**Kick-off: beach litter picking robot**

Our crews clean town beaches. Raking buries cigarette butts and picking them by hand costs too much. The crews need a wheeled robot that drives itself, finds butts with cameras, picks them up and carries them away in a bin. We build and repair our own field equipment, and will make two a year, so every spare must be obtainable singly.

**Picking**
- Reach 25 mm below the wheels' plane, over a strip 250 mm wide, without moving the robot.
- Lift a 0.2 kg bite. Leave dry sand on the beach.
- Hold 0.6 litre of litter.

**Driving**
- 0.5 m/s; 15° slopes in loose sand; turn on the spot; 130 mm ground clearance.
- One hour's work per battery at an average of 250 W.

**Must fit**
- Our battery: 25.6 V, 15 Ah, 240 x 125 x 76 mm, 4 kg. One person changes it on the beach.
- Two of our stereo cameras: 100 x 47 x 38 mm, two M4 threads 45 mm apart in the back.
- A trailer bay 1.5 m long, 1.2 m wide and 1.0 m high. At most 70 kg.

**Surroundings and safety**
- Salt spray, rain and blown sand; electrical parts to IP54.
- Emergency stop to ISO 13850, which also holds the robot on a slope.
- Two people can roll a dead robot away without tools.
- Passers-by should see it picking, as it advertises our service.
- One person opens it for service with less than 80 N.

**Money**
Parts and outside work: 20,000 euros a robot. Tooling: 5,000 euros in all.

**Shop and suppliers**
We mill, print, weld, saw, turn, rout, and cut and fold sheet. Regular suppliers cast, forge, mould plastics and rubber, extrude, spin, stamp, cut gears, grind, coat and assemble circuit boards.

The designer's answer:

**What loose sand asks of the wheels**

I size the drive at the full 70 kg, or 687 N. A 15° slope takes 178 N. Soft sand, with an assumed rolling resistance of 0.3, takes another 199 N. Four gearmotors rated at 20 N m on 400 mm tyres give 4 x 20 / 0.2 = 400 N, against 377 N.

Turning on the spot rules out plain front steering, and four steered wheels would add four actuators in the sand. So the two sides run at different speeds. With a side friction of 0.6, a turn on the flat needs about 17 N m a wheel, plus 10 N m for rolling: 27 N m of the 30 N m peak. Balloon tyres at 0.17 bar keep it from digging in, and serve as its springs.

A 3 g bump puts 515 N on a wheel whose middle stands 125 mm outside the outer bearing. That bends the 20 mm axle to 64 N m / 785 mm³ = 82 MPa, against a yield of about 240 MPa for stainless 303. Side force in turns, fatigue and the shoulder drawn sharp beside that bearing are still to be worked out. The outer 6004 bearing carries 515 x 162 / 37 = 2.3 kN. An Oldham coupling keeps this load out of the gearbox.

**Picking, not raking**

A rake 250 mm wide and 25 mm deep at 0.5 m/s would lift 3.1 litres, or about 5 kg, of sand a second, all to be sieved. A suction nozzle also takes sand. So cameras aim a small gripper at each butt.

A jointed arm loses too: 1.2 kg at 300 mm needs 3.5 N m just to hold still, and its joints work near the sand. I choose a gantry in front of the front axle. A beam rises 320 mm on two upright shafts, and a carriage crosses it by 120 mm to each side. Fore-and-aft aim comes from driving.

**Two motors that stay on the frame**

One stepper turns a cross shaft, and two belts lift both ends of the beam. It gives 0.5 N m / 6.4 mm = 78 N at stall, and I rate it at 55 N. The moving parts weigh about 2.2 kg, which a 22 N spring reel carries, so the motor has friction, digging and 2 N of payload left.

The second stepper could ride on the beam, but would add 0.28 kg and a flexing motor lead. Instead it turns an 8 mm hexagon bar, along which the cross belt's pulley slides on a bronze liner. It gives 0.45 N m / 9.5 mm = 47 N. Half of that in the middle of a 12 mm guide shaft bends it less than 0.2 mm. The shafts that the ball bushings run on are hardened stainless. Wipers guard the lift's ball bushings, and bellows those of the cross slide.

**Jaws that sieve, with their drive out of the sand**

Each jaw is a scoop whose floor is a comb of eight tines with 3 mm slots. A butt stays in and dry sand falls out. The tips part by 99 mm.

Gears between the jaws would grind sand. So the servo sits about 200 mm above the pivots and works the jaws by two long links. The links push the jaws open. If one jaw blocks with the crank at its far end, the stalled servo gives 2 N m / 5.5 mm = 364 N in one link. A 7 x 3 mm stainless bar 199.4 mm long buckles at π² x 193,000 x 15.75 / 199.4² = 755 N. The crank runs in its own two bushes, so the servo gives torque only.

**A bin with no motor**

A bin fixed under the jaws would stand in the strip where they pick. The bin therefore waits behind the uprights. In the last part of the raised carriage's way to the left, a pin on it meets a lever and swings the bin out under the jaws. A torsion spring takes it back. This saves an actuator but costs a rule in the control: near the top of the lift, the carriage must approach the lever from the right.

**Frame and cover at two a year**

The frame is welded from sawn aluminium box, with 40 x 80 x 3 mm rails. Their height takes the 80 mm flanges of the axle housings. The axle bores are cut after welding, so that distortion does not tilt the wheels.

The tooling limit rules out injection moulds. Complicated gantry parts are printed in PA12, and their bearing seats are reamed. Most plates are laser-cut, and brackets are folded, sawn or printed.

The cover has to clear the tyres and show the gripper. Its flanks swell to 348 mm above the tyres and draw in to about 254 mm at the rim, so a thermoformed skin would lock on its mould. We have no laminating shop. Rotational moulding in a split mould of welded sheet gives one closed PA6 skin. Its flat facets take 15 panes cut from flat sheet. Nylon 3 mm thick is soft, so a welded U of 15 x 20 mm tube stiffens the rim.

The cover tips up about its tail on two 90 N gas springs. Its estimated weight moment when shut exceeds theirs by 8 N m, and two 40 N magnets hold it at 0.68 m from the hinge. Opening takes (8 + 80 x 0.68) / 1.1 = 57 N at the nose. The springs lock when open. A person leaning on the nose with 100 N then puts 100 x 0.77 / (2 x 0.131) = 294 N on each.

**Power, leads and stopping**

The battery holds 384 Wh. It lies on a shelf in a gasketed aluminium box and comes out sideways through a hatch. Its plug is also the isolator. Most leads enter the box through membrane grommets, and those of the gripper hang in a free loop of 295 mm, long enough for both strokes, which need 275 mm at most.

Four stop buttons and a cover switch feed a two-channel safety relay. The buttons stand at each side of the nose and of the tail, as a bather at the nose would have to walk 1.2 m along the moving robot to reach the tail's. One contact drops the drive supply, another the brake supply, so the brakes fall whatever the software does. Each brake has a latching hand release, reached through two rubber plugs in the belly. A tow eye sits at the back.

**Building and repairing it**

1. Weld the frame, bore and anodise it, then fit motors and axle cartridges.
2. Bolt on the portal and its drives, fit the bin, then the beam with its gripper. The guide shafts then go in from above.
3. Add the wired box.
4. Fit the cover, complete with panes and springs, then the tray, wheels and battery.

The gripper comes off by four screws, once its two leads are unplugged in the box, cut from their tie and drawn out. With the tray down, the cover comes off by its hinge screws, gas-spring feet and two plugs.

**Check against the brief**

The model still has the unsealed battery plug and an unrated sand sensor, and lacks both bumpers, the buttons' yellow backgrounds, and the gasketed housings and shaft seals called for below.

- Depth and strip: met, 30 mm for 25 and 240 + 55 = 295 mm for 250. Whether 55 N drives the combs so deep into sand is to be tested.
- 0.2 kg bite: met by calculation, 2 N against 55 N.
- Leaving dry sand: to be tested. Wet sand may cling to the combs.
- Bin: met, 0.7 litre for 0.6.
- Speed: met, 30 rpm gives 0.63 m/s for 0.5.
- Slope and turning: to be tested, as both rest on assumed sand. The coupling's short keys bear at 111 MPa at rated torque and 167 MPa at peak, so they are inspected first. The coupling's maker must confirm this for reversing torque, or hubs and keys must be longer.
- Clearance: met, 155 mm for 130 under the tray's screw heads, a few millimetres less on flattened tyres.
- One hour: met, 384 / 250 = 1.5 h.
- Battery and cameras: both fit, the battery through a 129 x 90 mm opening, the cameras on screws 45 mm apart. The battery change means undoing six hatch screws, the strap and both pole leads; to be tried by one person.
- Trailer: met without the bumpers, about 1.30 x 1.04 x 0.83 m in 1.5 x 1.2 x 1.0 m. They have 0.2 m of length left between them, to be checked.
- Mass: estimated at 52 to 60 kg without the bumpers, under the 70 kg allowed; to be weighed with them.
- IP54: missed by the two steppers, the battery plug and the main terminals, which are only sheltered by cover and housings, so that salt water can reach live terminals; the rest is to be tested. The sand sensor is listed without a rating, so a sealed one must be chosen. Before release, the plug must be replaced by a sealed one, for which the room has to be checked, and terminals and steppers need gasketed housings, the steppers' with shaft seals and a test of their heat.
- Salt on the mechanics: not shown. Stainless 303 and 420 pit in salt spray, so axles and shafts need a coating or a greasing plan, proved by a salt test.
- Emergency stop and holding on a slope: to be tested. The yellow backgrounds that ISO 13850 wants behind the buttons aren't in the model yet and must be added. Neither end has a bumper, although the robot also backs up to aim, which is the main safety weakness, as the robot drives itself among bathers. Before release, a pressure-sensitive bumper across each end, as wide as the tyres and carried by the frame to keep the cover light, must be wired to the safety relay. Its arms have to pass the gripper and the opening cover, and it has to give way further than the robot takes to stop; both are still to be worked out.
- Rolling it away dead: no tools needed; gearbox drag to be tested.
- Visible picking: to be tested. The panes show the gantry and the raised gripper; the lowered jaws can be seen only under the rim and the front bumper.
- Opening force: 57 N by estimate; to be tested.
- Cost: not costed. Printed parts, laser-cut plates, sawn tube and the sheet-metal mould serve it. Quotes must be held against both limits before the mould is ordered.
- Single spares: our shop makes most of our own parts one at a time; the moulder and the makers of bought units must still be asked.

design.py (build123d, millimetres) builds the pieces and their assembly, and ends with product, the parts list, where each made piece names the folder of its shop programs. Its other words: bodies: what moves as one, the first standing still; joins: how the copies of a body hold; joints: a tree, each at 0 in the pose drawn; stops: copies that meet at the end of a range; loops: pins that close a linkage; couples: gears, screws, belts and cables; followers: pushed along until they touch; rolls: how it runs on the floor; springs: their two ends; cables: drawn only; order: each copy with the way it comes from, and how far; show: about six seconds of the product at work; along: threaded on before the wire is fixed; slings: cloth or cord fast to two bodies; digs: goes into the ground; yearly: how many are made in a year; spec: the ratings, loads, sizes and flows of such a product; drives: what moves each axis; tools: tool points with their payload. Part 1 of 5:

FILE: design.py
"""A four-wheel beach rover that picks up cigarette butts. The nose points to -x, the robot's right side to +y."""

import functools
import itertools
import math
from collections import defaultdict

from build123d import *


# Wheels
AXLE_X, TRACK_Y = 325, 400  # the soft tyres run 17 clear of the rails, and 11 of the bolt heads on them
TYRE_D, TYRE_WALL = 400, 3
TYRE_SECTION = [(70, 94), (85, 103), (110, 107.5), (140, 102), (170, 85), (192, 50)]  # radius, half width
TREAD_W, TREAD_MARKS, TREAD_MARK = 68, 20, (30, 24, 0.4)  # between the mould's two seams; a row of sunk triangles along each: base, height, depth
AXLE_Z = TYRE_D / 2
HUB_D, HUB_L, HUB_BOSS_L, HUB_RIBS = 140, 198, 140, 6
VALVE_R, VALVE_D = 112, 16
DRIVER_D, DRIVER_L = 60, 41

# Frame
RAIL_W, RAIL_H, TUBE_WALL, LIGHT_WALL = 40, 80, 3, 2  # uprights, top bar and bearers have the lighter wall
RAIL_IN = 235
RAIL_OUT, RAIL_Y = RAIL_IN + RAIL_W, RAIL_IN + RAIL_W / 2
BELLY, DECK = AXLE_Z - RAIL_H / 2, AXLE_Z + RAIL_H / 2
FRONT, BACK, CAP_T = -465, 405, 2
CROSS_X, BEARER_X = 380, 120
POST_L, POST_W, POST_TOP = 60, 40, 710
POST_X, POST_IN, POST_Y = FRONT + POST_L / 2, RAIL_IN - POST_W, RAIL_IN - POST_W / 2
TOP_BAR_MITRE = 30  # the bar's ends slope so that the shell's rim swings past them
POST_BOLTS = [(-438, 181), (-420, 222)]  # x, z
PLUG_SCREWS = [(POST_Y + side * 12, BELLY + 7) for side in (-1, 1)]  # y, z
TRAY_T = 1.5
TRAY_SCREWS = [(x, side * RAIL_Y) for x in (-270, -90, 90, 270) for side in (-1, 1)] + [(end * CROSS_X, y) for end in (-1, 1) for y in (-80, 80)]
BRACE_W, BRACE_WALL, BRACE_TOP, BRACE_FOOT = 20, 2, (-385, 560), (-39, 270)  # its two bolts: x, z
BRACE_L, BRACE_TIES = math.dist(BRACE_TOP, BRACE_FOOT), (175, 335)  # two cable ties on the left one, from its upper bolt
LUG_Y = RAIL_IN - 10  # inner faces of the lugs for the braces
CLAMP_SCREWS, LUG_SCREWS = (POST_X - 15, POST_X + 15), (212, 228)  # x on the upright; z on the rail
TOW_SCREWS, TOW_PLATE_T = (-23, 23), 3  # y: a pad eye on the rear cross member
RIVET_NUT_D, RIVET_NUT_HEAD, RIVET_NUT_L = 7, 8, 10  # M5, in the tubes' walls

# Wheel drives, measured outward along the axle from the rail's outer face
HOUSING_D, FLANGE_D, FLANGE_T, FLANGE_PCD, HOUSING_END = 50, 80, 6, 70, -43  # 6.5 of wall between the bore and each rivet nut
HOUSING_SEAT, SEAL_PLATE_T = (41.98, 12, 37), 1.5  # for 6004 bearings: bore, depth, and the bore between the two
AXLE_D, COLLAR_D, STUB_D = 20, 25, 15
JOURNAL_D = AXLE_D + 0.01  # k6, in the 6004 bearings
HUB_MID = TRACK_Y - RAIL_OUT
HUB_IN, HUB_OUT = HUB_MID - HUB_BOSS_L / 2, HUB_MID + HUB_BOSS_L / 2
MOTOR_FACE, MOTOR_PCD, MOTOR_PILOT = -100, 45, 28
COUPLING_D, COUPLING_L, COUPLING_HUB = 45, 46, 15  # Oldham: the shafts end with its hubs, and its disc floats between them
AXLE_END, AXLE_STEP, AXLE_TAP = HUB_OUT + 34, -46, 16
AXLE_TIP, MOTOR_TIP = AXLE_STEP - COUPLING_HUB, AXLE_STEP - COUPLING_L + COUPLING_HUB
CLIP_GROOVE = (19, 1.3)  # DIN 471 for a 20 mm shaft: diameter, width
STUB_KEY = (5, 12, 3)  # DIN 6885 B: width, length, depth in the shaft
STUB_KEY_AT, MOTOR_KEY_AT = AXLE_TIP + STUB_KEY[1] / 2, MOTOR_TIP - STUB_KEY[1] / 2
CROSS_PIN_D, CROSS_PIN_L, CROSS_PIN_AT = 8, 50, HUB_OUT + 4.5
BRACKET_T, BRACKET_H, BRACKET_LEG, BRACKET_NOSE = 3, 74, 54, 30
BRACKET_REACH = CROSS_X - RAIL_W / 2 - AXLE_X
BRACKET_SCREW_Y, BRACKET_SCREW_Z = 215, 29
RELEASE_AT, RELEASE_LEVER, RELEASE_SWING = -160, (35, 8, 3), 30  # each brake's hand release, from the motor's face; its reach, width and thickness; degrees
RELEASE_HOLE, RELEASE_HOLE_X = 64, 322  # in the tray: two fingers reach both levers of an axle

# Gantry: its shafts
BEAM_Z, BEAM_LOW, BEAM_HIGH, BEAM_H = 423, 296, 616, 72  # at the bottom stop the combs are 30 under the tyres' plane
CROSS_STROKE = 120  # to each side
SHAFT_D, SHAFT_SEAT = 12, 12.1
BUSH_D, BUSH_L, LONG_BUSH_L, WIPER_T = 21, 30, 57, 4  # LM12UU ball bushings on the lift, LM12LUU on the cross slide
BUSH_GROOVE, BUSH_CLIP_T = (20, 1.3), 1.2  # for the circlips of the long ones: diameter, width
GUIDE_X, GUIDE_Y, GUIDE_LOW = -CROSS_X, 170, 243
RETAINER_T, RETAINER_EAR, RETAINER_SCREWS = 1.5, (24, 26), [(19, -8), (19, 8)]  # a plate at each end of a sleeve shuts bushing and wiper in; from the guide shaft's axis
SLEEVE_D, SLEEVE_Z = 30, (RETAINER_T - BEAM_H / 2, BEAM_H - RETAINER_T)  # from the beam's middle: the two bushings of a guide shaft stand 67 apart
SLIDE_X, SLIDE_Z = -458, (-84, 12)  # 96 apart, so that the two shafts take the jaws' tilting moment
WALL_Y, WALL_T, WALL_BOSS = 174, 10, 8
BELLOWS_D, BELLOWS_ROOT, BELLOWS_FOLDS = 48, 27, 18  # 378 long pulled flat; the stroke takes them from 31 to 271
CARRIAGE_Y, CARRIAGE_FRONT, CARRIAGE_BACK, LEG_Y = 21.7, SLIDE_X - 16, SLIDE_X + 16, 16  # a leg goes down from it to the gripper's spacers
CROSS_BELT_Z, LIFT_CLAMP_Z, CROSS_STOP_Z = -26, -24, -48  # from the beam's middle
BUFFER_T, BUFFER_AT = 3, (-420, 188)
FOOT_TOP, HEAD_LOW, GUIDE_BOSS_LOW = BEAM_LOW - BEAM_H / 2 - BUFFER_T, BEAM_HIGH + BEAM_H / 2 + BUFFER_T, BEAM_HIGH + BEAM_H + BUFFER_T
FOOT_SCREWS = [(GUIDE_X, GUIDE_Y + side * 17) for side in (-1, 1)]
HEAD_SCREWS, ARM_SCREWS = [(-440, 139.5), (-415, 139.5)], [(-420, -35), (-420, 35)]
BELT_PITCH, BELT_W, BELT_T, LIFT_TEETH, CROSS_TEETH = 2, 6, 0.8, 20, 30  # GT2; the belts' teeth are left off
LIFT_R, CROSS_R = (teeth * BELT_PITCH / math.tau - 0.254 for teeth in (LIFT_TEETH, CROSS_TEETH))  # over the pulleys' tips
LIFT_X, LIFT_Y, LIFT_Z, IDLER_Z = -456, 188, 688, 187
LIFT_SHAFT_Y, LIFT_BEARING_Y = (45, 194), 176
D_SHAFT, D_GROUND, D_FLAT = 8, 7.97, 3  # its bores; the shaft as ground; the flat's distance from the axis
DRIVE_X, DRIVE_SHAFT_Z, DRIVE_JOURNALS = -420, (DECK, 641), (5, 12)  # the journals' lengths at its foot and its top
DRIVE_HEX, LINER_HEX, LINER_HEX_L, LINER_RELIEF = 8, 8.08, 24, 9.5  # the cross pulley's bronze liner slides on hexagon bar, with less play than a grain of sand
SMALL_BEARING, PULLEY_BEARING = (8, 16, 5), (12, 21, 5)  # 688 and 6801: bore, outside, width
NYLON_PRESS = 0.05  # seats in printed pieces are reamed so much under size, and end in a groove
STEPPER_W, STEPPER_HOLES, STEPPER_PILOT, STEPPER_SHAFT = 42, 31, 22, 20  # NEMA 17
LIFT_MOTOR_L, CROSS_MOTOR_L, CROSS_MOTOR_Z = 48, 40, HEAD_LOW + 7
SHELF_Z, PULLEY_SEATS = (6, 14), (13, 28)  # above the cross belt: the shelf of its idler, and that of its pulley, which has a bearing in each face
PULLEY_FLANGE, PULLEY_HUB, PULLEY_SET = BELT_W / 2 + 1.7, 11, 7.5  # from a belt's middle to the flange's face, the hub's end and its set screws
CAP_D, CAP_L, CAP_BORE_L, CAP_SET, CAP_MOUTH, BAR_WIPER_T = 18, 10, 9, 4, 10, 2  # a collar on each end of the liner holds a wiper against it
CAP_BORE, CAP_NOSE = PULLEY_BEARING[0] + 0.02, (14.5, 1)  # the nose is no wider than a bearing's inner ring: diameter, length
LINER_Z = (BAR_WIPER_T - CAP_BORE_L - PULLEY_FLANGE, PULLEY_SEATS[1] + CAP_BORE_L - BAR_WIPER_T)
LINER_D, LINER_JOURNAL, LINER_NECK = PULLEY_BEARING[0] - 0.02, PULLEY_BEARING[0] + 0.01, (11.5, 3)  # the collars' set screws stand in the necks: diameter, width
CAP_FACES = ((-PULLEY_FLANGE, -1), (PULLEY_SEATS[1], 1))  # where each collar bears, and which way it stands from there
CLAMP_OFFSET, CLAMP_PITCH, CLAMP_SQUEEZE = 10, 16, 0.2
IDLER_SLEEVE, IDLER_WASHER_T, IDLER_HOLE = (-5.5, 5.8), 1.2, 7.5  # the lift idlers slide in their holes to tension the belts
GUARD_T, GUARD_SCREWS = 2.5, [(-447, BELLY + 6), (-432, BELLY + 6)]  # a dark guard round each lift idler; x, z on the upright's inner face
REED, REED_OFFSET = (23, 10, 6), 7  # a magnet that faces a reed's side stands so far off its middle, where the field runs along the blades
LIFT_MAGNET, CROSS_REED_Y = (-401, 25), 10  # x, and z from the beam's middle; on the carriage's back, which meets its magnet end on
ARM_FRONT, ARM_STEP, ARM_BACK, ARM_NOSE_W, ARM_W = -555, -476, -360, 140, 100  # the blue block at the portal's head, and its narrower tail under the top bar
EYE_X, LID_Z, LID_WALL, LID_GRIP = -524, (703, 718), 2.5, 5  # the downward camera hangs under the block's grey lid
LID_SCREWS = [(x, side * (ARM_NOSE_W / 2 - 7)) for x in (ARM_FRONT + 7, ARM_STEP - 7) for side in (-1, 1)]
LANE_OFFSET, COMB_Z, COMB_Y = 6, (400, 640), 80  # cable combs on the right upright and the top bar
LANES = {"cross motor": (3.5, 16), "lift motor": (4, 26), "camera": (5, 36)}  # each lead's diameter, and how far behind the tube it runs
LEAD_EYE, LEAD_BORE, LEAD_TIE_X = (-400, 8, 29), 9, -418  # where the gripper's leads enter the carriage, z from the beam's middle
LEAD_ARM_Z = (17, LEAD_EYE[2] - LEAD_BORE / 2)

# Gripper: a slim bar on four spacers holds the servo; a stem goes down from it to a flared foot, which parts into two jaws
GRIP_X, PIVOT_Z, JAW_L = -542, 135, 38
COLUMN_FRONT, COLUMN_BACK, COLUMN_LOW, COLUMN_TOP, COLUMN_Y, COLUMN_WALL, CHEEK_T = -577, -544, 222, 361, 31, 3, 4
WAIST_X, WAIST_Z, WAIST_Y, WEB_Y = -558, (234, 280, 296), 10, (-1, 7)  # the bar's back steps in under the servo, which sits in a web
SOLE_W, SOLE_SCREW_Y = 9, 24  # the clear strip under the column's front
STEM_W, STEM_Y, STEM_TOP, BRIDGE_LOW = (16, 22), 17, 256, 230  # its width at the foot and at the top, where a bridge joins it to the bar
SPACER_AF, SPACER_L, SPACER_STUD, SPACER_SOCKET, SPACER_GRIP = 8, 60, 7, 2, 12  # M5; their rear ends sit in sockets of the carriage's leg
SPACERS = [(-534, 7, 318), (-524, 27, 238)]  # the upper pair and the lower: x of their front ends, y to each side, z
JAW_HEAD_W, JAW_HEAD_Z, JAW_HEAD_Y, TENON = (70, 48), (-7.5, 15, 21), (28, 32), (8, 30, 14)  # from the pivots: its lower edge, roof and top
TENON_NECK = (5, 4)  # the tenon is a T, whose shoulders take the links' push: its neck's thickness and height
JAW_GAP, JAW_HUB_D, JAW_SHOULDER, JAW_HEEL, HEEL_R = 42, 12, (-13, -7), -29, 5  # x and z from the front jaw's pivot
COMB_W, TINES, SLOT_W = 55, 8, 3
PIVOTS = (GRIP_X - JAW_GAP / 2, GRIP_X + JAW_GAP / 2)
PIN_D, PIN_L, PIN_GROOVE = 5, 70, (4, 0.8)  # DIN 6799 size 4: diameter, width
SERVO_X, SERVO_Z, CRANK_R, CRANK_SWING = -558, 334, 11.6, 114  # a crank works both jaws' levers by two long links beside the stem, so no teeth run near the sand
LEVER_R, LINK_L = 17, 199.4  # each jaw opens by 70 degrees
LINK_W, LINK_T, LINK_PLAY, LINK_PIN_D, FORK_T = 7, 3, 0.3, 3, 3  # the links push the jaws open, so they are stiff flat bars
LINK_BUSH_D, LINK_BUSH_FIT = 4.5, (0.05, 0.02)  # an ISO 3547 bush in each eye: its outside; its play on the pin, and its press in the eye
SERVO_HUB_AF, SERVO_HUB_Y, SERVO_HUB_L = 12, 8, 7
LINK_PLANES = [COMB_W / 2 - FORK_T - k * (LINK_T + LINK_PLAY) for k in (2, 1)]  # y, for the front jaw and the rear one, whose fork ends flush with its side
WEB_BUSH, CHEEK_BUSH, BUSH_FLANGE_T, CRANK_PLAY = (18, 20, 26, 6), (10, 12, 18, 5), 1, 0.05  # the crank runs in these, one at each side of the links: bore, outside, flange, length
CRANK_PIN = (SERVO_X + CRANK_R * math.cos(math.radians(CRANK_SWING / 2)), SERVO_Z + CRANK_R * math.sin(math.radians(CRANK_SWING / 2)))  # x, z with the jaws shut
SERVO_SCREWS = [(x, z) for x in (-5, 5) for z in (-14, 34)]  # standard servo, from its output
COLUMN_BOSSES = [(COLUMN_FRONT + 5.5, z) for z in (238, 290, COLUMN_TOP - 5.5)] + [(COLUMN_BACK - 5.5, COLUMN_TOP - 5.5)]  # x, z
SERVO_LEAD = (-560.5, -18)  # x, y of its hole in the bar's top
SENSOR_AT, SENSOR_PITCH = (-566, 256), 12

# Bin: it stands behind the uprights; in the last 33 of its way to the left, the raised carriage swings it out under the jaws
BIN_PIVOT, BIN_SWING, BIN_SHAFT_D, BIN_SHAFT_Z, BIN_SHAFT_PLAY = (GUIDE_X, -138), 90, 10, (DECK + 5, HEAD_LOW + 20), (0.1, 0.3)  # play in its two hubs, and in its two bearings
BIN_AT, BIN_L, BIN_W, BIN_H = (148, -40, 43), 180, 116, 38  # the middle of its rim's underside: along the holder's arm, across it, above the deck
BIN_WALL, BIN_RIM, BIN_TAPER, HOLDER_W, HOLDER_H = 1.6, (8, 2.4), 4, 5, 14  # the rim's width and thickness; degrees a side
BIN_HUB_D, BIN_HUB_Z, BIN_HUB_PIN_Z, BIN_STOP = 20, (41, 61), 56, (4, 18, 46)  # above the deck; where the hub's tail meets its buffer: behind the axis, out from it, height
BIN_LEVER_L, BIN_LEVER_T, BIN_LEVER_Z, BIN_LEVER_ANGLE = 31, 5, (HEAD_LOW - 12, HEAD_LOW - 1), 130  # degrees from +x
FINGER_AT, FINGER_L = (-396, -29.5), 16  # the carriage's pin that meets the lever
SPRING_WIRE, SPRING_R, SPRING_TURNS, SPRING_PITCH, SPRING_LEG, SPRING_PRELOAD = 1.6, 8.5, 12.5, 1.7, 20, 90  # 0.15 N m with the bin in, 0.29 with it out
SPRING_Z, SPRING_PEG = FOOT_TOP - DECK + 1.2, (13, 19, 4)  # the wire's foot above the deck; from where to where a peg bears on each leg, and its thickness

# Shell: corners of its right half as it lies shut; a small letter is the same corner on the left
RIM, SHELL_WALL, FLANGE_W = 243, 3, 8
HINGE_Z, SHELL_OPEN = 264, 33
TAIL_FROM, TAIL_RISE = 320, 0.25  # the rim rises toward the tail, to clear the rails as it tips
CORNERS = {
    "A": (-645, 0, 832), "B": (-552, 298, 738), "C": (-722, 205, 541), "D": (-666, 307, 459), "E": (-166, 188, 779),  # canopy
    "F": (-277, 297, 702), "G": (-30, 280, 742), "H": (349, 240, 655), "T": (545, 140, 552),  # shoulder and tail
    "L": (-372, 348, 500), "K": (-201, None, 503), "J": (11, 341, 435), "M": (259, 335, 502), "I": (395, 344, 507),  # brows of the wheel arches
    "Q": (-430, 259, 392), "R": (-172, None, 388), "S": (112, None, 378), "V": (432, 257, 390),  # their roots
    "O": (-676, 160, None), "N": (-565, 278, None), "X": (-470, 258, None), "P": (23, 254, None),  # rim
    "Y": (TAIL_FROM, None, None), "W": (448, 250, None), "U": (511, 140, None),
}
IN_PLANE = {"K": "GHJ", "R": "XQP", "S": "PWV", "Y": "PWV"}  # these corners take their y from a flat facet
FLANK = "ACB BCD BDF ABE BFE EFG FKG FLK DLF GKJH HJM HMI HIT COD DON DQL KLQ KQR JKR JRP DNQ NXQ XPRQ JPS JSM MSV IMV IVT TVU UVW VSPYW".split()
ACROSS = "AcC AEe CcoO EGge GHhg HTth TUut ONXPYypxno UuwyYW".split()
CARRYING = "HTth TUut VSPYW vspyw XPRQ ONXPYypxno".split()
BLEND_R, BLEND_FROM, BLEND_RUN_OUT = 10, 20, 25  # ridges that turn by more than so many degrees are rounded; the rounding fades out where a hollow meets them
CORNER_FILLS = {0.6: "BD BF FG IT KL", 0.9: "AB DL DN IV JK VW", 1.2: "NO Uu WY", 1.5: "IM Oo Tt UW", 1.8: "GH NX PX PY", 2.1: "JM"}  # how deep the melt fills these inside corners
RIM_LINE = "ONXPYWUuwypxno"
WINDOWS = {"ACB": (16, 16, 16), "BCD": (16, 16, 18), "BDF": (21, 12, 18), "ABE": (15, 15, 15), "BFE": (15, 24, 17), "AcC": (18, 16, 18), "AEe": (15, 18, 15)}  # ribs along each edge
LOW_WINDOWS = {"COD": [(-712, 214, 511), (-702, 203, 444), (-683, 269, 470)], "CcoO": [(-720, 163, 524), (-720, -163, 524), (-707, -113, 442), (-707, 113, 442)]}
WINDOW_R, PANE_T, PANE_LAP, BOND = 3.5, 2, 7, 0.15
CAMERA_L, CAMERA_H, CAMERA_D, CAMERA_SCREWS = 100, 47, 38, (-22.5, 22.5)
NOSE_CAMERA_Z, MOUNT_T, GLAND_AT, GLAND_HOLE = 391, 16, (89, 381), 20  # the gland: y, z
STOP_AT, RESET_Z, BUTTON_HOLE = (110, 590), 440, 22.5  # IEC 60947-5-1 buttons: a stop at each side of the tail's top (y, z), the reset in the tail
NOSE_STOP_AT = (-480, 530)  # x, z: a stop at each side of the nose, above the front tyre
RIM_TUBE, RIM_TUBE_L, RIM_TUBE_END = (15, 20, 1.5), 795, (425, 302)  # a welded U stiffens the open rim: width, height, wall; its legs' length, and x, z of their rear ends
RIM_BOLTS, RIM_TIE_AT = (40, 90, 137), 12.5  # from a leg's rear end: its bolts through leaf and shell, and the tie between the legs
LEAF_BOLT, LEAF_GRIP = (330, 328), 13  # x, z of a fourth bolt through the flank behind each rear tyre; shell and leaf together
STAY_FOOT, STAY_TOP, STAY_Y = (165, 180), (250, 350), 215  # a gas spring behind each rear tyre: x, z
STAY_FACE, STAY_SCREWS = STAY_Y + 5, (STAY_FOOT[0] - 22, STAY_FOOT[0] + 22)  # y of the faces beside its eyes; x on the rail
SHELL_PIN, SHELL_PIN_SIZE, PIN_SLOT = (-345, 243), (8, 30, 40), (8.6, 18)  # a pin on each rail centres the shut shell: x, y; diameter, height to its cone and to its tip; its slot and the slot's mouth
LUG_L, LUG_T, LUG_CLINCH_HOLE = 40, 5, 6.4
HINGE_SCREWS, DRIVER_HOLE = [(CROSS_X + end * 10, LUG_Y - 28) for end in (-1, 1)], 11  # they go up through the rear cross member, and are reached from under the belly
RESTS, SHELL_SWITCH_X = [(-400, 253.5), (200, 248)], -200
SHELL_MAGNET_X = SHELL_SWITCH_X + REED[0] / 2  # its pole faces the reed's end: about 4 mT along the blades, twice what closes them
CATCH_X, CATCH_MAGNET, CATCH_REACH, STRIKE_T = -300, (10, 13.5, 5), 12.5, 2  # the magnet's middle stands so far in from the shell's wall
LEAD_CLIPS, CLIP_REACH = [("XPRQ", -400, 360), ("XPRQ", -220, 360), ("VSPYW", 160, 360)], 6  # facet, x, z: they hold the nose camera's lead
STOP_CLIPS = [(name, x, z - 25) for name, x, z in LEAD_CLIPS]  # on both sides: they hold the leads of the nose's stops

# Electronics box: a welded tub with a gasket under its cover and its hatch
BOX_X, BOX_Y, BOX_H, BOX_T, BOX_R, BOX_LIP = 240, 190, 320, 1.5, 2, 20
GASKET_T, GASKET_GAP, SPACER_HOLE = 4, 2.5, 7.1  # foam, squeezed until the plate sits on M4 self-clinching standoffs
FLOOR, WALL_H = DECK + BOX_T, BOX_H - GASKET_GAP - 2 * BOX_T
BOX_SCREWS = [(end * BEARER_X, side * 160) for end in (-1, 1) for side in (-1, 1)]
COVER_X, COVER_Y = BOX_X - BOX_LIP / 2, BOX_Y - BOX_LIP / 2
COVER_SCREWS = [(k * COVER_X / 2, side * COVER_Y) for k in range(-2, 3) for side in (-1, 1)] + [(end * COVER_X, side * COVER_Y / 3) for end in (-1, 1) for side in (-1, 1)]
BATTERY, BATTERY_AT, POLE_Y, POLE_Z, STRAP_W = (240, 125, 76), (12, 35, 323), 35, 58, 25  # it lies across the box on a shelf, with its poles and its buckle behind the hatch
HATCH_OPENING, HATCH_LAP, HATCH_T, SHELF_LIP = (BATTERY[1] + 4, 90), 16, 2, 15
HATCH_AT = (BATTERY_AT[0], BATTERY_AT[2] + HATCH_OPENING[1] / 2)  # x, z: between brace and gas spring, under the open shell's rim
HATCH_SCREWS = [(k * (HATCH_OPENING[0] + HATCH_LAP) / 2, up * (HATCH_OPENING[1] + HATCH_LAP) / 2) for k in (-1, 0, 1) for up in (-1, 1)]
FUSES, FUSE_Z = {name: BATTERY_AT[0] - POLE_Y - 40 * k for k, name in enumerate(("Fuse holder", "Small fuse holder", "Stop fuse holder"))}, 455  # x in the right side, their caps outside
GROMMET_Y, GROMMET_Z = 125, 282
ENTRIES = {  # end wall, y, z and hole; and for each lead its diameter and how far it lies to the right of the middle and above it
    "Front left grommet": (-1, -GROMMET_Y, GROMMET_Z, 44, {"plus": (5, -10, 4), "minus": (5, -4, -10), "wheel": (7, 9, -3), "lift switch": (2, -4, 10)}),
    "Front right grommet": (-1, GROMMET_Y, GROMMET_Z, 44, {"lift motor": (4, 0, -12), "cross motor": (3.5, 7, -9), "camera": (5, 3, 9), "shell switch": (4, -7, 9), "wheel": (7, -9, -3)}),
    "Rear left grommet": (1, -GROMMET_Y, GROMMET_Z, 44, {"plus": (5, -10, 5), "minus": (5, -11, -6), "small fuse": (3, -1, 11), "converter": (3, -1, 3), "wheel": (7, 9, -3)}),
    "Rear right grommet": (1, GROMMET_Y, GROMMET_Z, 44, {"wheel": (7, -9, -3)}),
    "Gripper grommet": (-1, 7, 510, 20, {"servo": (4, 0, -2.3), "sand sensor": (3, 2.2, 1.8), "cross switch": (2, -2.2, 1.8)}),
}
SHELL_SOCKET_Y, SHELL_SOCKET_Z, VENT_Z, PANEL_HOLE = (85, 45), 335, 520, 16.2  # in the rear wall, for the shell's camera lead and stop lead; M16 threads
ANTENNA_X, ANTENNA_HOLE = 120, 10
BOARD_AT, BOARD_L, BOARD_W, BOARD_T, STANDOFF_L = (-165, 0), 100, 150, 1.6, 8
BOARD_HOLES = [(i * (BOARD_L / 2 - 5), j * (BOARD_W / 2 - 5)) for i in (-1, 1) for j in (-1, 1)]
SOCKETS = {"lift motor": (-40, 52), "cross motor": (-40, 28), "cross switch": (-40, 10), "servo": (-40, -4), "sand sensor": (-40, -20), "lift switch": (-40, -36),
           "supply": (40, 50), "brake contact": (40, 37), "right driver": (40, 22), "left driver": (40, -22), "computer": (40, -48)}  # x, y on the board
UNITS = {  # length, width, height, cooling fins; the wall or floor that each copy is screwed to, and where
    "Contactor": ((56, 44, 58, 0), [("floor", 180, -50)]),
    "Converter": ((74, 74, 32, 7), [("floor", 182, 50)]),
    "Motor driver": ((80, 60, 22, 8), [("rear", -80, 400), ("rear", 80, 400)]),
    "Radio": ((83, 74, 25, 0), [("front", 85, 390)]),
    "Computer": ((130, 100, 55, 12), [("front", -85, 470)]),
    "Network switch": ((100, 70, 30, 0), [("front", 85, 490)]),
    "Safety relay": ((100, 23, 75, 0), [("rear", -80, 490)]),
    "Battery socket": ((40, 20, 34, 0), [("ledge", 65, -210)]),
    "Terminal": ((16, 28, 28, 0), [("ledge", 94, -207), ("ledge", 158, -207)]),
}
LEDGE_X, LEDGE_Y, LEDGE_W, LEDGE_T = (-135, 175), -207, 30, 2
PLUG_NOSE, PLUG_PULL = (14, 14, 18), 10  # the battery's half of the plug: its nose in the socket, and the pull that parts its contacts

X, Y, Z = Vector(1, 0, 0), Vector(0, 1, 0), Vector(0, 0, 1)
SIDES = (1, -1)  # right, left
CUT = Mode.SUBTRACT
ON_BASE = (Align.CENTER, Align.CENTER, Align.MIN)


# ---------------------------------------------------------------- features

def block(x0, x1, y0, y1, z0, z1, r=0, along=Axis.Z, mode=Mode.ADD):
    """A box between these limits, with its edges along one axis rounded."""
    box = Solid.make_box(abs(x1 - x0), abs(y1 - y0), abs(z1 - z0), Plane((min(x0, x1), min(y0, y1), min(z0, z1))))
    add(box.fillet(r, box.edges().filter_by(along)) if r else box, mode=mode)


def rod(d, start, way, length, mode=Mode.ADD):
    with Locations(Plane(start, z_dir=way)):
        Cylinder(d / 2, length, align=ON_BASE, mode=mode)


def hole(d, start, way, depth):
    rod(d, start, way, depth, CUT)


def seat(d, start, way, depth, lead=0.5):
    """A bore with a lead-in."""
    hole(d, start, way, depth)
    with Locations(Plane(start, z_dir=way)):
        Cone(d / 2 + lead, d / 2, lead, align=ON_BASE, mode=CUT)


def run_out(depth):
    return 1 if depth < 10 else 2


def reamed_seat(d, start, way, depth):
    """A bearing's seat in a printed piece; the reamer runs out in a groove ahead of the shoulder."""
    seat(d - NYLON_PRESS, start, way, depth)
    hole(d + 0.6, Vector(start) + way * (depth - run_out(depth)), way, run_out(depth))


def outline(points, plane=Plane.XY, r=0):
    face = Face(Wire.make_polygon([Vector(*p) for p in points]))
    return plane * (face.fillet_2d(r, face.vertices()) if r else face)


def plate(points, y0, y1, r=0, mode=Mode.ADD):
    """An outline in x and z, between two values of y."""
    add(Solid.extrude(outline(points, Plane.XZ.offset(-y0), r), Y * (y1 - y0)), mode=mode)


def turned(points):
    """A body about z from (radius, z) points."""
    revolve(outline(points, Plane.XZ), Axis.Z)


def tube(w, h, wall, plane, length):
    with BuildSketch(plane) as section:
        Rectangle(w, h)
        Rectangle(w - 2 * wall, h - 2 * wall, mode=CUT)
    extrude(section.sketch, length)


def circle_of(pcd):
    return [(pcd / 2 * math.cos(a), pcd / 2 * math.sin(a)) for a in (math.radians(45 + 90 * k) for k in range(4))]


def square_of(pitch):
    return [(i * pitch / 2, j * pitch / 2) for i in (-1, 1) for j in (-1, 1)]


def keyway(key, d, tip, way):
    """The seat of a parallel key on the +x side of a shaft along z: open at the shaft's tip, and running that way from it."""
    width, length, depth = key
    with BuildSketch(Plane((d / 2 - depth, 0, tip), Z, X)) as slot:
        with Locations((way * length / 2, 0)):
            SlotCenterToCenter(length, width)
    extrude(slot.sketch, width, mode=CUT)


def belt_grooves(face):
    """Grooves for a GT2 belt's teeth, in a face on which the belt lies along x."""
    for k in range(-5, 6):
        hole(1.2, face.from_local_coords((k * BELT_PITCH, -BELT_W / 2 - 0.5, -0.1)), face.y_dir, BELT_W + 1)


def hexagon(across, plane, depth, mode=Mode.ADD, turn=0):
    with BuildSketch(plane) as section:
        RegularPolygon(across / 2, 6, major_radius=False, rotation=turn)
    extrude(section.sketch, depth, mode=mode)


def mirrored(part):
    with BuildPart() as left:
        add(part)
        mirror(about=Plane.XZ, mode=Mode.REPLACE)
    return left.part


def inset(points, widths):
    """A flat polygon with each edge moved in by its width."""
    points = [Vector(*p) for p in points]
    edges = [b - a for a, b in zip(points, points[1:] + points[:1])]
    turn = math.copysign(1, sum(p.cross(e).Z for p, e in zip(points, edges)))
    lines = [(p + Z.cross(e).normalized() * turn * w, e) for p, e, w in zip(points, edges, widths)]
    return [tuple(p + e * ((q - p).cross(f).Z / e.cross(f).Z))[:2] for (p, e), (q, f) in zip(lines[-1:] + lines, lines)]


# ---------------------------------------------------------------- shell

def corner(name):
    x, y, z = CORNERS[name.upper()]
    z = RIM + TAIL_RISE * max(x - TAIL_FROM, 0) if z is None else z
    if y is None:
        flat = facet(IN_PLANE[name.upper()])
        y = flat.origin.Y - (flat.z_dir.X * (x - flat.origin.X) + flat.z_dir.Z * (z - flat.origin.Z)) / flat.z_dir.Y
    return Vector(x, y if name.isupper() else -y, z)


def left(name):
    return name.swapcase().replace("a", "A")


@functools.cache
def facet(name):
    """The outer face of a facet, with z pointing out of the shell."""
    a, b, c = (corner(k) for k in name[:3])
    normal = (b - a).cross(c - a).normalized()
    return Plane(a, (b - a).normalized(), normal if normal.dot(a - Vector(0, 0, 2 * RIM)) > 0 else -normal)


FACETS = FLANK + [left(f) for f in FLANK] + ACROSS


def on_facet(name, point, way):
    """A frame on a facet's outer face, where a line through the point meets it."""
    flat = facet(name)
    level = Z.cross(flat.z_dir).normalized()
    return Plane(Vector(point) + way * (flat.z_dir.dot(flat.origin - Vector(point)) / flat.z_dir.dot(way)), level, flat.z_dir)


def sunk(name, depth):
    """Where a corner lies when all facets that meet there are moved in by depth; those that carry something count most."""
    normals = [facet(f).z_dir for f in FACETS + 30 * (GLAZED + CARRYING) if name in f]
    a, b, c = (sum((n * n.dot(axis) for n in normals), axis * 1e-6) for axis in (X, Y, Z))
    pull = sum(normals, Vector()) * -depth
    return corner(name) + Vector(pull.dot(b.cross(c)), pull.dot(c.cross(a)), pull.dot(a.cross(b))) / a.dot(b.cross(c))


@functools.cache
def creases():
    """For each edge, the normals of its two facets and the angle by which they turn: outward on a ridge, negative in a hollow."""
    found = {}
    for one, other in itertools.combinations(FACETS, 2):
        if len(shared := set(one) & set(other)) == 2:
            normals, beyond = (facet(one).z_dir, facet(other).z_dir), sum(map(corner, other), Vector()) / len(other) - facet(one).origin
            found["".join(sorted(shared))] = (*normals, math.copysign(normals[0].get_angle(normals[1]), -normals[0].dot(beyond)))
    return found


def meets_hollow(edge):
    return [any(k in name and turn < -1 for name, (*_, turn) in creases().items()) for k in edge]


def blend(edge):
    """What is taken off a ridge to round it."""
    one, other, turn = creases()[edge]
    half, (start, end) = math.radians(turn / 2), map(corner, edge)
    w, deep = BLEND_R * math.sin(half), BLEND_R / math.cos(half) - BLEND_R
    foot = 0.05 - w * math.tan(half)
    section = Wire([Edge.make_three_point_arc((-w, foot), (0, -deep), (w, foot)), *Wire.make_polygon([(w, foot), (w, 1), (-w, 1), (-w, foot)], close=False).edges()])
    plane, length = Plane(start, (one + other).cross(end - start), end - start), (end - start).length
    hollow = meets_hollow(edge)
    stations = [(deep + 0.2, 0), (0, BLEND_RUN_OUT)] if hollow[0] else [(0, -BLEND_R)]
    stations += [(0, length - BLEND_RUN_OUT), (deep + 0.2, length)] if hollow[1] else [(0, length + BLEND_R)]
    return Solid.make_loft([plane.location * Pos(0, up, along) * section for up, along in stations], ruled=True)


@functools.cache
def skin(depth=0):
    """The shell's closed shape with sharp edges, so far under its outer face."""
    at = {k: sunk(k, depth) for k in set("".join(FACETS))}
    faces = [f[0] + f[k:k + 2] for f in FACETS for k in range(1, len(f) - 1)] if depth else FACETS
    return Solid(Shell([Face(Wire.make_polygon([at[k] for k in f])) for f in faces])).fix()


@functools.cache
def outer_skin():
    return skin().cut(*(blend(edge) for edge, (*_, turn) in creases().items() if turn > BLEND_FROM and not set(edge) <= set(RIM_LINE)))


def window(name):
    """A window's corners in its facet's plane."""
    flat, right = facet(name), name if name in FLANK + ACROSS else left(name)
    if right in WINDOWS:
        return inset([tuple(flat.to_local_coords(corner(k)))[:2] for k in name], WINDOWS[right])
    return [tuple(flat.to_local_coords(Vector(x, y if name == right else -y, z)))[:2] for x, y, z in LOW_WINDOWS[right]]


def bed(name):
    """The plane square to the router as it cuts a facet's window."""
    group = next((group for group in ROUTED_TOGETHER if name in group), [name])
    normal = sum((facet(f).z_dir for f in group), Vector()).normalized()
    return Plane(corner(group[0][0]), Z.cross(normal), normal)


def opening(name):
    """A window as the router sees it, in its bed's plane."""
    corners = [bed(name).to_local_coords(facet(name).from_local_coords((*p, -SHELL_WALL / 2))) for p in window(name)]
    return outline([(p.X, p.Y) for p in corners], r=WINDOW_R)


ROUTED_TOGETHER = [group.split() for group in ("ACB BCD", "Acb bcd", "ABE BFE", "Abe bfe", "CcoO COD cod")]
GLAZED = [f for name in (*WINDOWS, *LOW_WINDOWS) for f in ((name, left(name)) if name in FLANK else (name,))]
MOUTH = inset([tuple(corner(k))[:2] for k in RIM_LINE if k not in "Yy"], [FLANGE_W] * len(RIM_LINE))
NOSE_CAMERA = on_facet("CcoO", (0, 0, NOSE_CAMERA_Z), X)
GLAND = on_facet("CcoO", (0, *GLAND_AT), X)
STOPS = [on_facet("HTth", (0, side * STOP_AT[0], STOP_AT[1]), X) for side in SIDES]
RESET = on_facet("TUut", (0, 0, RESET_Z), X)
NOSE_STOPS = [on_facet(name, (NOSE_STOP_AT[0], 0, NOSE_STOP_AT[1]), Y) for name in ("DLF", "dlf")]
LEAF_WALLS = dict(zip(SIDES, ("VSPYW", "vspyw")))
RIM_ENDS = {side: on_facet(name, (RIM_TUBE_END[0], 0, RIM_TUBE_END[1]), Y) for side, name in LEAF_WALLS.items()}
RIM_LEGS = {side: Plane(end.offset(-LEAF_GRIP - RIM_TUBE[0] / 2).origin, end.x_dir * side, end.z_dir) for side, end in RIM_ENDS.items()}  # x runs forward along a leg's axis
RIM_TIE = RIM_LEGS[1].from_local_coords((RIM_TIE_AT, 0, -RIM_TUBE[0] / 2))  # the middle of the tie's right end
LEAF_SEATS = {side: [*(Plane(end.from_local_coords((side * x, 0)), end.x_dir, end.z_dir) for x in RIM_BOLTS), on_facet(LEAF_WALLS[side], (LEAF_BOLT[0], 0, LEAF_BOLT[1]), Y)]
              for side, end in RIM_ENDS.items()}
SHELL_HOLES = {"CcoO": [(GLAND.origin, GLAND_HOLE), *((NOSE_CAMERA.from_local_coords((x, 0)), 4.5) for x in CAMERA_SCREWS)],
               "HTth": [(at.origin, BUTTON_HOLE) for at in STOPS], "TUut": [(RESET.origin, BUTTON_HOLE)],
               "DLF": [(NOSE_STOPS[0].origin, BUTTON_HOLE)], "dlf": [(NOSE_STOPS[1].origin, BUTTON_HOLE)],
               "VSPYW": [(at.origin, 5.5) for at in LEAF_SEATS[1]], "vspyw": [(at.origin, 5.5) for at in LEAF_SEATS[-1]]}


def corner_fill(edge, depth):
    """Fills an inside corner; it thins out where the ridge's rounding fades."""
    one, other, turn = creases()[edge]
    start, end = (sunk(k, SHELL_WALL) for k in edge)
    plane, length, slope = Plane(start, (one + other).cross(end - start), end - start), (end - start).length, math.tan(math.radians(turn) / 2)
    first, last = (depth / 2 if hollow and not set(edge) <= set(RIM_LINE) else depth for hollow in meets_hollow(edge))
    stations = [(first, -1), (depth, BLEND_RUN_OUT), (depth, length - BLEND_RUN_OUT), (last, length + 1)]
    return Solid.make_loft([outline([(0, 0.5), (-(h + 0.5) / slope, -h), ((h + 0.5) / slope, -h)], plane.offset(along)).outer_wire() for h, along in stations], ruled=True)


def make_shell():
    with BuildPart() as shell:
        add(outer_skin())
        add(skin(SHELL_WALL), mode=CUT)
        add([corner_fill(edge, depth) for depth, edges in CORNER_FILLS.items() for right in edges.split() for edge in sorted({"".join(sorted(e)) for e in (right, left(right))})])
        for name in GLAZED:
            prism = extrude(bed(name) * opening(name), 150, both=True, mode=Mode.PRIVATE)
            add(prism.split(facet(name).offset(-2 * SHELL_WALL)), mode=CUT)
        for name, holes in SHELL_HOLES.items():
            for at, d in holes:
                hole(d, at + facet(name).z_dir, -facet(name).z_dir, 2 * SHELL_WALL)
        extrude(outline(MOUTH, Plane.XY.offset(RIM - 1), WINDOW_R), corner("U").Z - RIM + 2 * SHELL_WALL, Z, mode=CUT)
    return shell.part


def make_pane(name):
    corners = window(name)
    with BuildPart() as pane:
        extrude(outline(inset(corners, [-PANE_LAP] * len(corners)), r=PANE_LAP), PANE_T / 2, both=True)
    return pane.part


def make_right_leaf():
    """Hinge leaf and the gas spring's lug, bedded on the shell's inner wall and bolted through it; the rim frame's leg lies in its channel"""
    origin, wall = Vector(CROSS_X, LUG_Y, HINGE_Z), facet("VSPYW").offset(-SHELL_WALL - BOND)
    lug, (w, h, _) = Vector(STAY_TOP[0], STAY_FACE, STAY_TOP[1]) - origin, RIM_TUBE
    with BuildPart() as leaf:
        extrude(outline([(-150, 58), (-150, 106), (-105, 106), (22, 60), (22, 8), (-108, 8), (-108, 52)], Plane.XZ.offset(-13), 5), 30, Y)
        split(bisect_by=Plane(wall.origin - origin, z_dir=wall.z_dir), keep=Keep.BOTTOM)
        block(-13, 13, 0.5, 17, -11, 27, 10, Axis.Y)
        rod(26, lug, Y, 20)
        seat(8.2, (0, 0.5, 0), Y, 4.5)  # the screws' shoulders bear in these seats, ahead of the inserts
        hole(7, (0, 5, 0), Y, 12)
        seat(8.2, lug, Y, 10)
        hole(7, lug, Y, 22.5)
        with Locations(Pos(-origin) * RIM_LEGS[1].location):
            block(0, RIM_TUBE_L, -h / 2 - 0.4, h / 2 + 0.4, -w, w / 2, mode=CUT)
        for at in LEAF_SEATS[1]:
            hole(5.5, at.origin - origin, -at.z_dir, LEAF_GRIP + 1)
        nut = LEAF_SEATS[1][-1]
        hexagon(8.3, Plane(nut.offset(-LEAF_GRIP).origin - origin, nut.x_dir, -nut.z_dir), 10, CUT)  # keeps the nut from turning
    return leaf.part


def make_left_leaf():
    return mirrored(make_right_leaf())


def make_rim_leg():
    w, h, wall = RIM_TUBE
    with BuildPart() as leg:
        tube(h, w, wall, Plane.YZ, RIM_TUBE_L)
        for x in RIM_BOLTS:
            hole(5.5, (x, 0, -w / 2), Z, w)
        hole(3.2, (RIM_TIE_AT, 0, -w / 2), Z, w)  # vents the tie
    return leg.part


def make_rim_plug():
    """Closes a leg's rear end and keeps its bolts from crushing it."""
    (w, h, wall), play = RIM_TUBE, 0.2
    with BuildPart() as plug:
        block(0, RIM_BOLTS[-1] + 10, wall + play - h / 2, h / 2 - wall - play, wall + play - w / 2, w / 2 - wall - play, 1, Axis.X)
        chamfer(plug.faces().sort_by(Axis.X)[-1].edges(), 0.6)
        block(-CAP_T, 0, -h / 2, h / 2, -w / 2, w / 2, 1, Axis.X)
        for x in RIM_BOLTS:
            hole(5.5, (x, 0, -w / 2), Z, w)
    return plug.part


def make_rim_tie():
    """Its ends are cut to the legs' inner faces."""
    (w, h, wall), lean = RIM_TUBE, RIM_LEGS[1].z_dir
    with BuildPart() as tie:
        tube(w, h, wall, Plane.XZ.offset(-RAIL_IN), 2 * RAIL_IN)
        for side in SIDES:
            split(bisect_by=Plane((0, side * RIM_TIE.Y, 0), z_dir=(lean.X, side * lean.Y, lean.Z)), keep=Keep.BOTTOM)
    return tie.part


def inside_wall(name, x, z, side=1):
    """A frame on the inner face of the shell's flank, with y up and z pointing outward."""
    return on_facet(name if side > 0 else left(name), (x, 0, z), Y).offset(-SHELL_WALL - 0.1)


def guide_seat(side):
    return inside_wall("XPRQ", SHELL_PIN[0], RIM + 8, side)


def make_guide_block():
    """Bonded to the shell's wall at z = 0. The rim frame's leg slides in its socket, so that the skin is free to swell; its slot drops over the pin on the rail."""
    wall, leg, (w, h, _), (slot, mouth) = guide_seat(1), RIM_LEGS[1], RIM_TUBE, PIN_SLOT
    axis = wall.to_local_coords(leg.from_local_coords((leg.to_local_coords(wall.origin).X, 0)))
    lean, pin = wall.to_local_coords(wall.origin + leg.z_dir), wall.to_local_coords(Vector(*SHELL_PIN, DECK + SHELL_PIN_SIZE[1]))
    half = [(-1, mouth / 2), (10, slot / 2), (pin.Y + SHELL_PIN_SIZE[2] - SHELL_PIN_SIZE[1] + 3, slot / 2)]
    with BuildPart() as guide:
        block(-15, 15, 0, round(axis.Y + h / 2 + 5), -24, 0, 2, Axis.X)
        with Locations(Plane((0, axis.Y, axis.Z), X, (0, lean.Y, lean.Z))):
            block(-16, 16, -h / 2 - 0.4, h / 2 + 0.4, -w / 2 - 0.4, w / 2 + 0.4, mode=CUT)
        extrude(outline([(y, pin.Z + z) for y, z in half] + [(y, pin.Z - z) for y, z in reversed(half)], Plane.YZ), 16, both=True, mode=CUT)
    return guide.part


def make_shell_pin():
    d, parallel, tip = SHELL_PIN_SIZE
    with BuildPart() as pin:
        turned([(0, -9), (2, -9), (2.5, -8.5), (2.5, 0), (d / 2, 0), (d / 2, parallel), (1, tip), (0, tip)])
        hexagon(d + 1, Plane.XY, 3)
    return pin.part


def make_hinge_lug():
    with BuildPart() as lug:
        block(-LUG_L / 2, LUG_L / 2, 0, LUG_L, 0, LUG_T)
        block(-LUG_L / 2, LUG_L / 2, 0, LUG_T, 0, LUG_L)
        hole(8, (0, 0, HINGE_Z - DECK), Y, LUG_T)
        for x, y in HINGE_SCREWS:
            hole(LUG_CLINCH_HOLE, (x - CROSS_X, LUG_Y - y, 0), Z, LUG_T)
    return lug.part


def make_strike():
    with BuildPart() as strike:
        block(-30, 30, -10, 10, 0, STRIKE_T, 3)
    return strike.part

def make_catch_block():
    """Holds a catch magnet on the shell's wall at z = 0; the magnet's face is y = 0. It is bonded in with the shell shut and the magnet on its strike."""
    length, width, height = CATCH_MAGNET
    with BuildPart() as catch:
        block(-25, 25, 9, 39, -4, 0, 4)
        block(-length, length, height, 24, -CATCH_REACH - width / 2, -3, 2)
    return catch.part


def make_catch_magnet():
    length, width, height = CATCH_MAGNET
    with BuildPart() as magnet:
        block(-length / 2, length / 2, 0, height, -CATCH_REACH - width / 2, -CATCH_REACH + width / 2, 1, Axis.X)
    return magnet.part


def make_camera_mount():
    with BuildPart() as mount:
        block(-35, 35, -16, 16, 0, MOUNT_T, 5)
        for x in CAMERA_SCREWS:
            hole(4.5, (x, 0, 0), Z, MOUNT_T)
    return mount.part


# ---------------------------------------------------------------- frame

def rail_nuts():
    return [*(((x + dx, RAIL_OUT, AXLE_Z + dz), Y) for x in (-AXLE_X, AXLE_X) for dx, dz in circle_of(FLANGE_PCD)),
            *(((BRACE_FOOT[0], RAIL_IN, z), -Y) for z in LUG_SCREWS), *(((x, RAIL_IN, STAY_FOOT[1]), -Y) for x in STAY_SCREWS),
            *(((x, y, BELLY), -Z) for x, y in TRAY_SCREWS if y == RAIL_Y), ((*SHELL_PIN, DECK), Z)]


def cross_member_nuts(end, top_screws):
    return [*(((end * (CROSS_X - RAIL_W / 2), side * BRACKET_SCREW_Y, AXLE_Z + up * BRACKET_SCREW_Z), X * -end) for side in SIDES for up in (1, -1)),
            *(((x, side * y, DECK), Z) for side in SIDES for x, y in top_screws), *(((x, y, BELLY), -Z) for x, y in TRAY_SCREWS if x == end * CROSS_X)]


def upright_nuts():
    return [((x, RAIL_IN, BRACE_TOP[1]), Y) for x in CLAMP_SCREWS]


RIVET_NUTS = {  # where each tube has them, and which way their heads face; those of a left tube as on the right
    "Right rail": rail_nuts(), "Left rail": rail_nuts(),
    "Front cross member": cross_member_nuts(-1, FOOT_SCREWS), "Rear cross member": cross_member_nuts(1, []) + [((CROSS_X + RAIL_W / 2, y, AXLE_Z), X) for y in TOW_SCREWS],
    "Bearer": [((0, y, DECK), Z) for y in sorted({y for _, y in BOX_SCREWS} | {LEDGE_Y})],
    "Right upright": upright_nuts(), "Left upright": upright_nuts(),
}


def rivet_nut_holes(name):
    for at, out in RIVET_NUTS[name]:
        seat(RIVET_NUT_D, at, -out, TUBE_WALL, (RIVET_NUT_HEAD - RIVET_NUT_D) / 2)


def rail(name):
    with BuildPart() as part:
        tube(RAIL_W, RAIL_H, TUBE_WALL, Plane.YZ.offset(FRONT + CAP_T), BACK - FRONT - 2 * CAP_T)
        with Locations((0, -RAIL_Y, -AXLE_Z)):
            for x in (-AXLE_X, AXLE_X):
                hole(HOUSING_D, (x, RAIL_IN, AXLE_Z), Y, RAIL_W)
            for x, z in POST_BOLTS:
                hole(6.6, (x, RAIL_IN, z), Y, RAIL_W)
            rivet_nut_holes(name)
    return part.part


def make_right_rail():
    return rail("Right rail")


def make_left_rail():
    return mirrored(rail("Left rail"))


def cross_member(name, end):
    with BuildPart() as part:
        tube(RAIL_W, RAIL_H, TUBE_WALL, Plane.XZ.offset(-RAIL_IN), 2 * RAIL_IN)
        with Locations((-end * CROSS_X, 0, -AXLE_Z)):
            rivet_nut_holes(name)
            for (x, y), side in itertools.product(HINGE_SCREWS if end > 0 else (), SIDES):
                hole(5.5, (x, side * y, DECK), -Z, TUBE_WALL)
                hole(DRIVER_HOLE, (x, side * y, BELLY), Z, TUBE_WALL)
    return part.part


def make_front_cross_member():
    return cross_member("Front cross member", -1)


def make_rear_cross_member():
    return cross_member("Rear cross member", 1)


def make_bearer():
    with BuildPart() as bearer:
        tube(RAIL_W, RAIL_W, LIGHT_WALL, Plane.XZ.offset(-RAIL_IN), 2 * RAIL_IN)
        hole(5.5, (0, 0, -RAIL_W / 2), Z, LIGHT_WALL)  # vent and drain
        with Locations((0, 0, RAIL_W / 2 - DECK)):
            rivet_nut_holes("Bearer")
    return bearer.part


def upright(name):
    with BuildPart() as part:
        tube(POST_L, POST_W, LIGHT_WALL, Plane.XY, POST_TOP - BELLY)
        with Locations((-POST_X, -POST_Y, -BELLY)):
            for x, z in POST_BOLTS:
                hole(6.6, (x, POST_IN, z), Y, POST_W)
            hole(IDLER_HOLE, (LIFT_X, POST_IN, IDLER_Z), Y, LIGHT_WALL)
            for y, z in PLUG_SCREWS:
                hole(3.2, (FRONT, y, z), X, LIGHT_WALL)
            for x, z in GUARD_SCREWS:
                hole(3.2, (x, POST_IN, z), Y, LIGHT_WALL)
            rivet_nut_holes(name)
    return part.part


def make_right_upright():
    return upright("Right upright")


def make_left_upright():
    return mirrored(upright("Left upright"))


TOP_SCREWS = [(x, side * y) for x, y in HEAD_SCREWS for side in SIDES] + ARM_SCREWS


def make_top_bar():
    short = RAIL_IN - POST_W * math.tan(math.radians(TOP_BAR_MITRE))
    with BuildPart() as bar:
        tube(POST_L, POST_W, LIGHT_WALL, Plane.XZ.offset(-RAIL_IN), 2 * RAIL_IN)
        extrude(outline([(-RAIL_IN, -POST_W / 2), (RAIL_IN, -POST_W / 2), (short, POST_W / 2), (-short, POST_W / 2)], Plane.YZ), POST_L, both=True, mode=Mode.INTERSECT)
        for x, y in TOP_SCREWS:
            hole(5.5, (x - POST_X, y, -POST_W / 2), Z, LIGHT_WALL)  # wide, to set the guide shafts parallel
            hole(DRIVER_HOLE, (x - POST_X, y, POST_W / 2), -Z, LIGHT_WALL)  # for the screw's head and the driver
    return bar.part


def make_brace():
    with BuildPart() as brace:
        tube(BRACE_W, BRACE_W, BRACE_WALL, Plane.YZ.offset(-BRACE_W / 2), BRACE_L + BRACE_W)
        for x in (0, BRACE_L):
            hole(6.6, (x, -BRACE_W / 2, 0), Y, BRACE_W)
    return brace.part


def make_brace_plug():
    """Closes the brace's end and keeps its bolt from crushing it."""
    w = BRACE_W / 2 - BRACE_WALL - 0.2
    with BuildPart() as plug:
        block(-BRACE_W / 2, BRACE_W / 2, -w, w, -w, w, 1, Axis.X)
        hole(6.6, (0, -w, 0), Y, 2 * w)
    return plug.part


def make_brace_clamp():
    x, z = BRACE_TOP
    with BuildPart() as clamp, Locations((-x, -LUG_Y, -z)):
        block(FRONT, x + 13, RAIL_IN, RAIL_IN + 5, z - 18, z + 18, 4, Axis.Y)
        block(FRONT + POST_L + 0.3, x + 13, LUG_Y, RAIL_IN, z - 18, z + 18, 4, Axis.Y)
        hole(7, (x, LUG_Y, z), Y, 15)
        for at in CLAMP_SCREWS:
            hole(5.5, (at, RAIL_IN, z), Y, 5)
    return clamp.part


def make_rail_lug():
    with BuildPart() as lug:
        block(-13, 13, 0, RAIL_IN - LUG_Y, LUG_SCREWS[0] - 9 - BRACE_FOOT[1], 14, 5, Axis.Y)
        hole(7, (0, 0, 0), Y, RAIL_IN - LUG_Y)
        for z in LUG_SCREWS:
            hole(5.5, (0, 0, z - BRACE_FOOT[1]), Y, RAIL_IN - LUG_Y)
    return lug.part


def make_stay_lug():
    thick = RAIL_IN - STAY_FACE
    with BuildPart() as lug:
        block(STAY_SCREWS[0] - 10 - STAY_FOOT[0], STAY_SCREWS[1] + 10 - STAY_FOOT[0], 0, thick, -12.5, 12.5)
        hole(6, (0, 0, 0), Y, thick)  # M6, for the shoulder screw
        for x in STAY_SCREWS:
            hole(5.5, (x - STAY_FOOT[0], 0, 0), Y, thick)
    return lug.part


def make_tow_eye():
    with BuildPart() as eye:
        block(TOW_SCREWS[0] - 8, TOW_SCREWS[1] + 8, -10, 10, 0, TOW_PLATE_T, 9)
        with BuildLine(Plane.XZ) as bow:
            FilletPolyline((-11, 0), (-11, 24), (11, 24), (11, 0), radius=10)
        with BuildSketch(Plane((-11, 0, 0))) as wire:
            Circle(2.5)
        sweep(wire.sketch, bow.wire())
        for x in TOW_SCREWS:
            hole(5.5, (x, 0, 0), Z, TOW_PLATE_T)
    return eye.part


def make_rail_cap():
    """Closes the rail's front end and keeps the upright's bolts from crushing it."""
    w, h = RAIL_W / 2 - TUBE_WALL - 0.2, RAIL_H / 2 - TUBE_WALL - 0.2
    with BuildPart() as cap:
        block(CAP_T, 54, -w, w, -h, h, 2, Axis.X)
        chamfer(cap.faces().sort_by(Axis.X)[-1].edges(), 1)
        block(0, CAP_T, -RAIL_W / 2, RAIL_W / 2, -RAIL_H / 2, RAIL_H / 2, 1, Axis.X)
        block(4, 54, -w + 4, w - 4, -10, 12, 3, Axis.X, CUT)
        for x, z in POST_BOLTS:
            hole(6.6, (x - FRONT, -w, z - AXLE_Z), Y, 2 * w)
    return cap.part


def make_right_upright_plug():
    l, w = POST_L / 2 - LIGHT_WALL - 0.2, POST_W / 2 - LIGHT_WALL - 0.2
    with BuildPart() as plug:
        block(-l, l, -w, w, 0, 72, 2)
        chamfer(plug.faces().sort_by(Axis.Z)[-1].edges(), 1)
        block(-POST_L / 2, POST_L / 2, -POST_W / 2, POST_W / 2, -CAP_T, 0, 1)
        block(-l + 4, 5, -w + 4, w - 4, 37, 72, 3, mode=CUT)
        with Locations((-POST_X, -POST_Y, -BELLY)):
            for x, z in POST_BOLTS:
                hole(6.6, (x, POST_IN, z), Y, POST_W)
            hole(IDLER_HOLE, (LIFT_X, POST_IN, IDLER_Z), Y, POST_W)
            block(LIFT_X - 4.2, LIFT_X + 4.2, POST_IN, POST_IN + LIGHT_WALL + 6.6, IDLER_Z - 6.5, IDLER_Z + 6.5, mode=CUT)  # keeps the idler's nut from turning
            for y, z in PLUG_SCREWS:
                hole(2.3, (FRONT, y, z), X, 12)
            for x, z in GUARD_SCREWS:
                hole(2.3, (x, POST_IN, z), Y, 13)
    return plug.part


def make_left_upright_plug():
    return mirrored(make_right_upright_plug())


def make_tray():
    with BuildPart() as tray:
        block(-CROSS_X - RAIL_W / 2, CROSS_X + RAIL_W / 2, -RAIL_Y - 10, RAIL_Y + 10, 0, TRAY_T, 8)
        for x, y in TRAY_SCREWS:
            hole(5.5, (x, y, 0), Z, TRAY_T)
        for end in SIDES:
            hole(RELEASE_HOLE, (end * RELEASE_HOLE_X, 0, 0), Z, TRAY_T)
        with GridLocations(240, 300, 3, 2):  # drains
            Hole(6)
    return tray.part


def make_tray_plug():
    """Sits in the tray from z = 0 down, and is pulled out by its rib."""
    r, t = RELEASE_HOLE / 2, TRAY_T
    with BuildPart() as plug:
        turned([(0, -t), (r - 2, -t), (r - 2, 2), (r + 3, 2), (r + 4, 0), (r, 0), (r, -t), (r + 1.5, -t), (r, -t - 2), (0, -t - 2)])
        block(-r / 2, r / 2, -1.5, 1.5, -t, 2, 1)
    return plug.part


# ---------------------------------------------------------------- wheel drive: z runs outward along the axle, the keys lie toward +x

def make_bearing_housing():
    r, (bore, depth, between) = HOUSING_D / 2 - 0.05, HOUSING_SEAT
    with BuildPart() as housing:
        turned([(between / 2, FLANGE_T), (FLANGE_D / 2 - 0.7, FLANGE_T), (FLANGE_D / 2, FLANGE_T - 0.7), (FLANGE_D / 2, 0), (r, 0), (r, HOUSING_END + 1), (r - 1, HOUSING_END), (between / 2, HOUSING_END)])
        seat(bore, (0, 0, FLANGE_T), -Z, depth)
        seat(bore, (0, 0, HOUSING_END), Z, depth)
        with Locations(*circle_of(FLANGE_PCD)):
            Hole(5.5 / 2)
    return housing.part


def make_seal_plate():
    with BuildPart() as plate:
        rod(FLANGE_D, (0, 0, 0), Z, SEAL_PLATE_T)
        Hole(COLLAR_D / 2 + 2)  # clear of the bearing's inner ring
        with Locations(*circle_of(FLANGE_PCD)):
            Hole(5.5 / 2)
    return plate.part
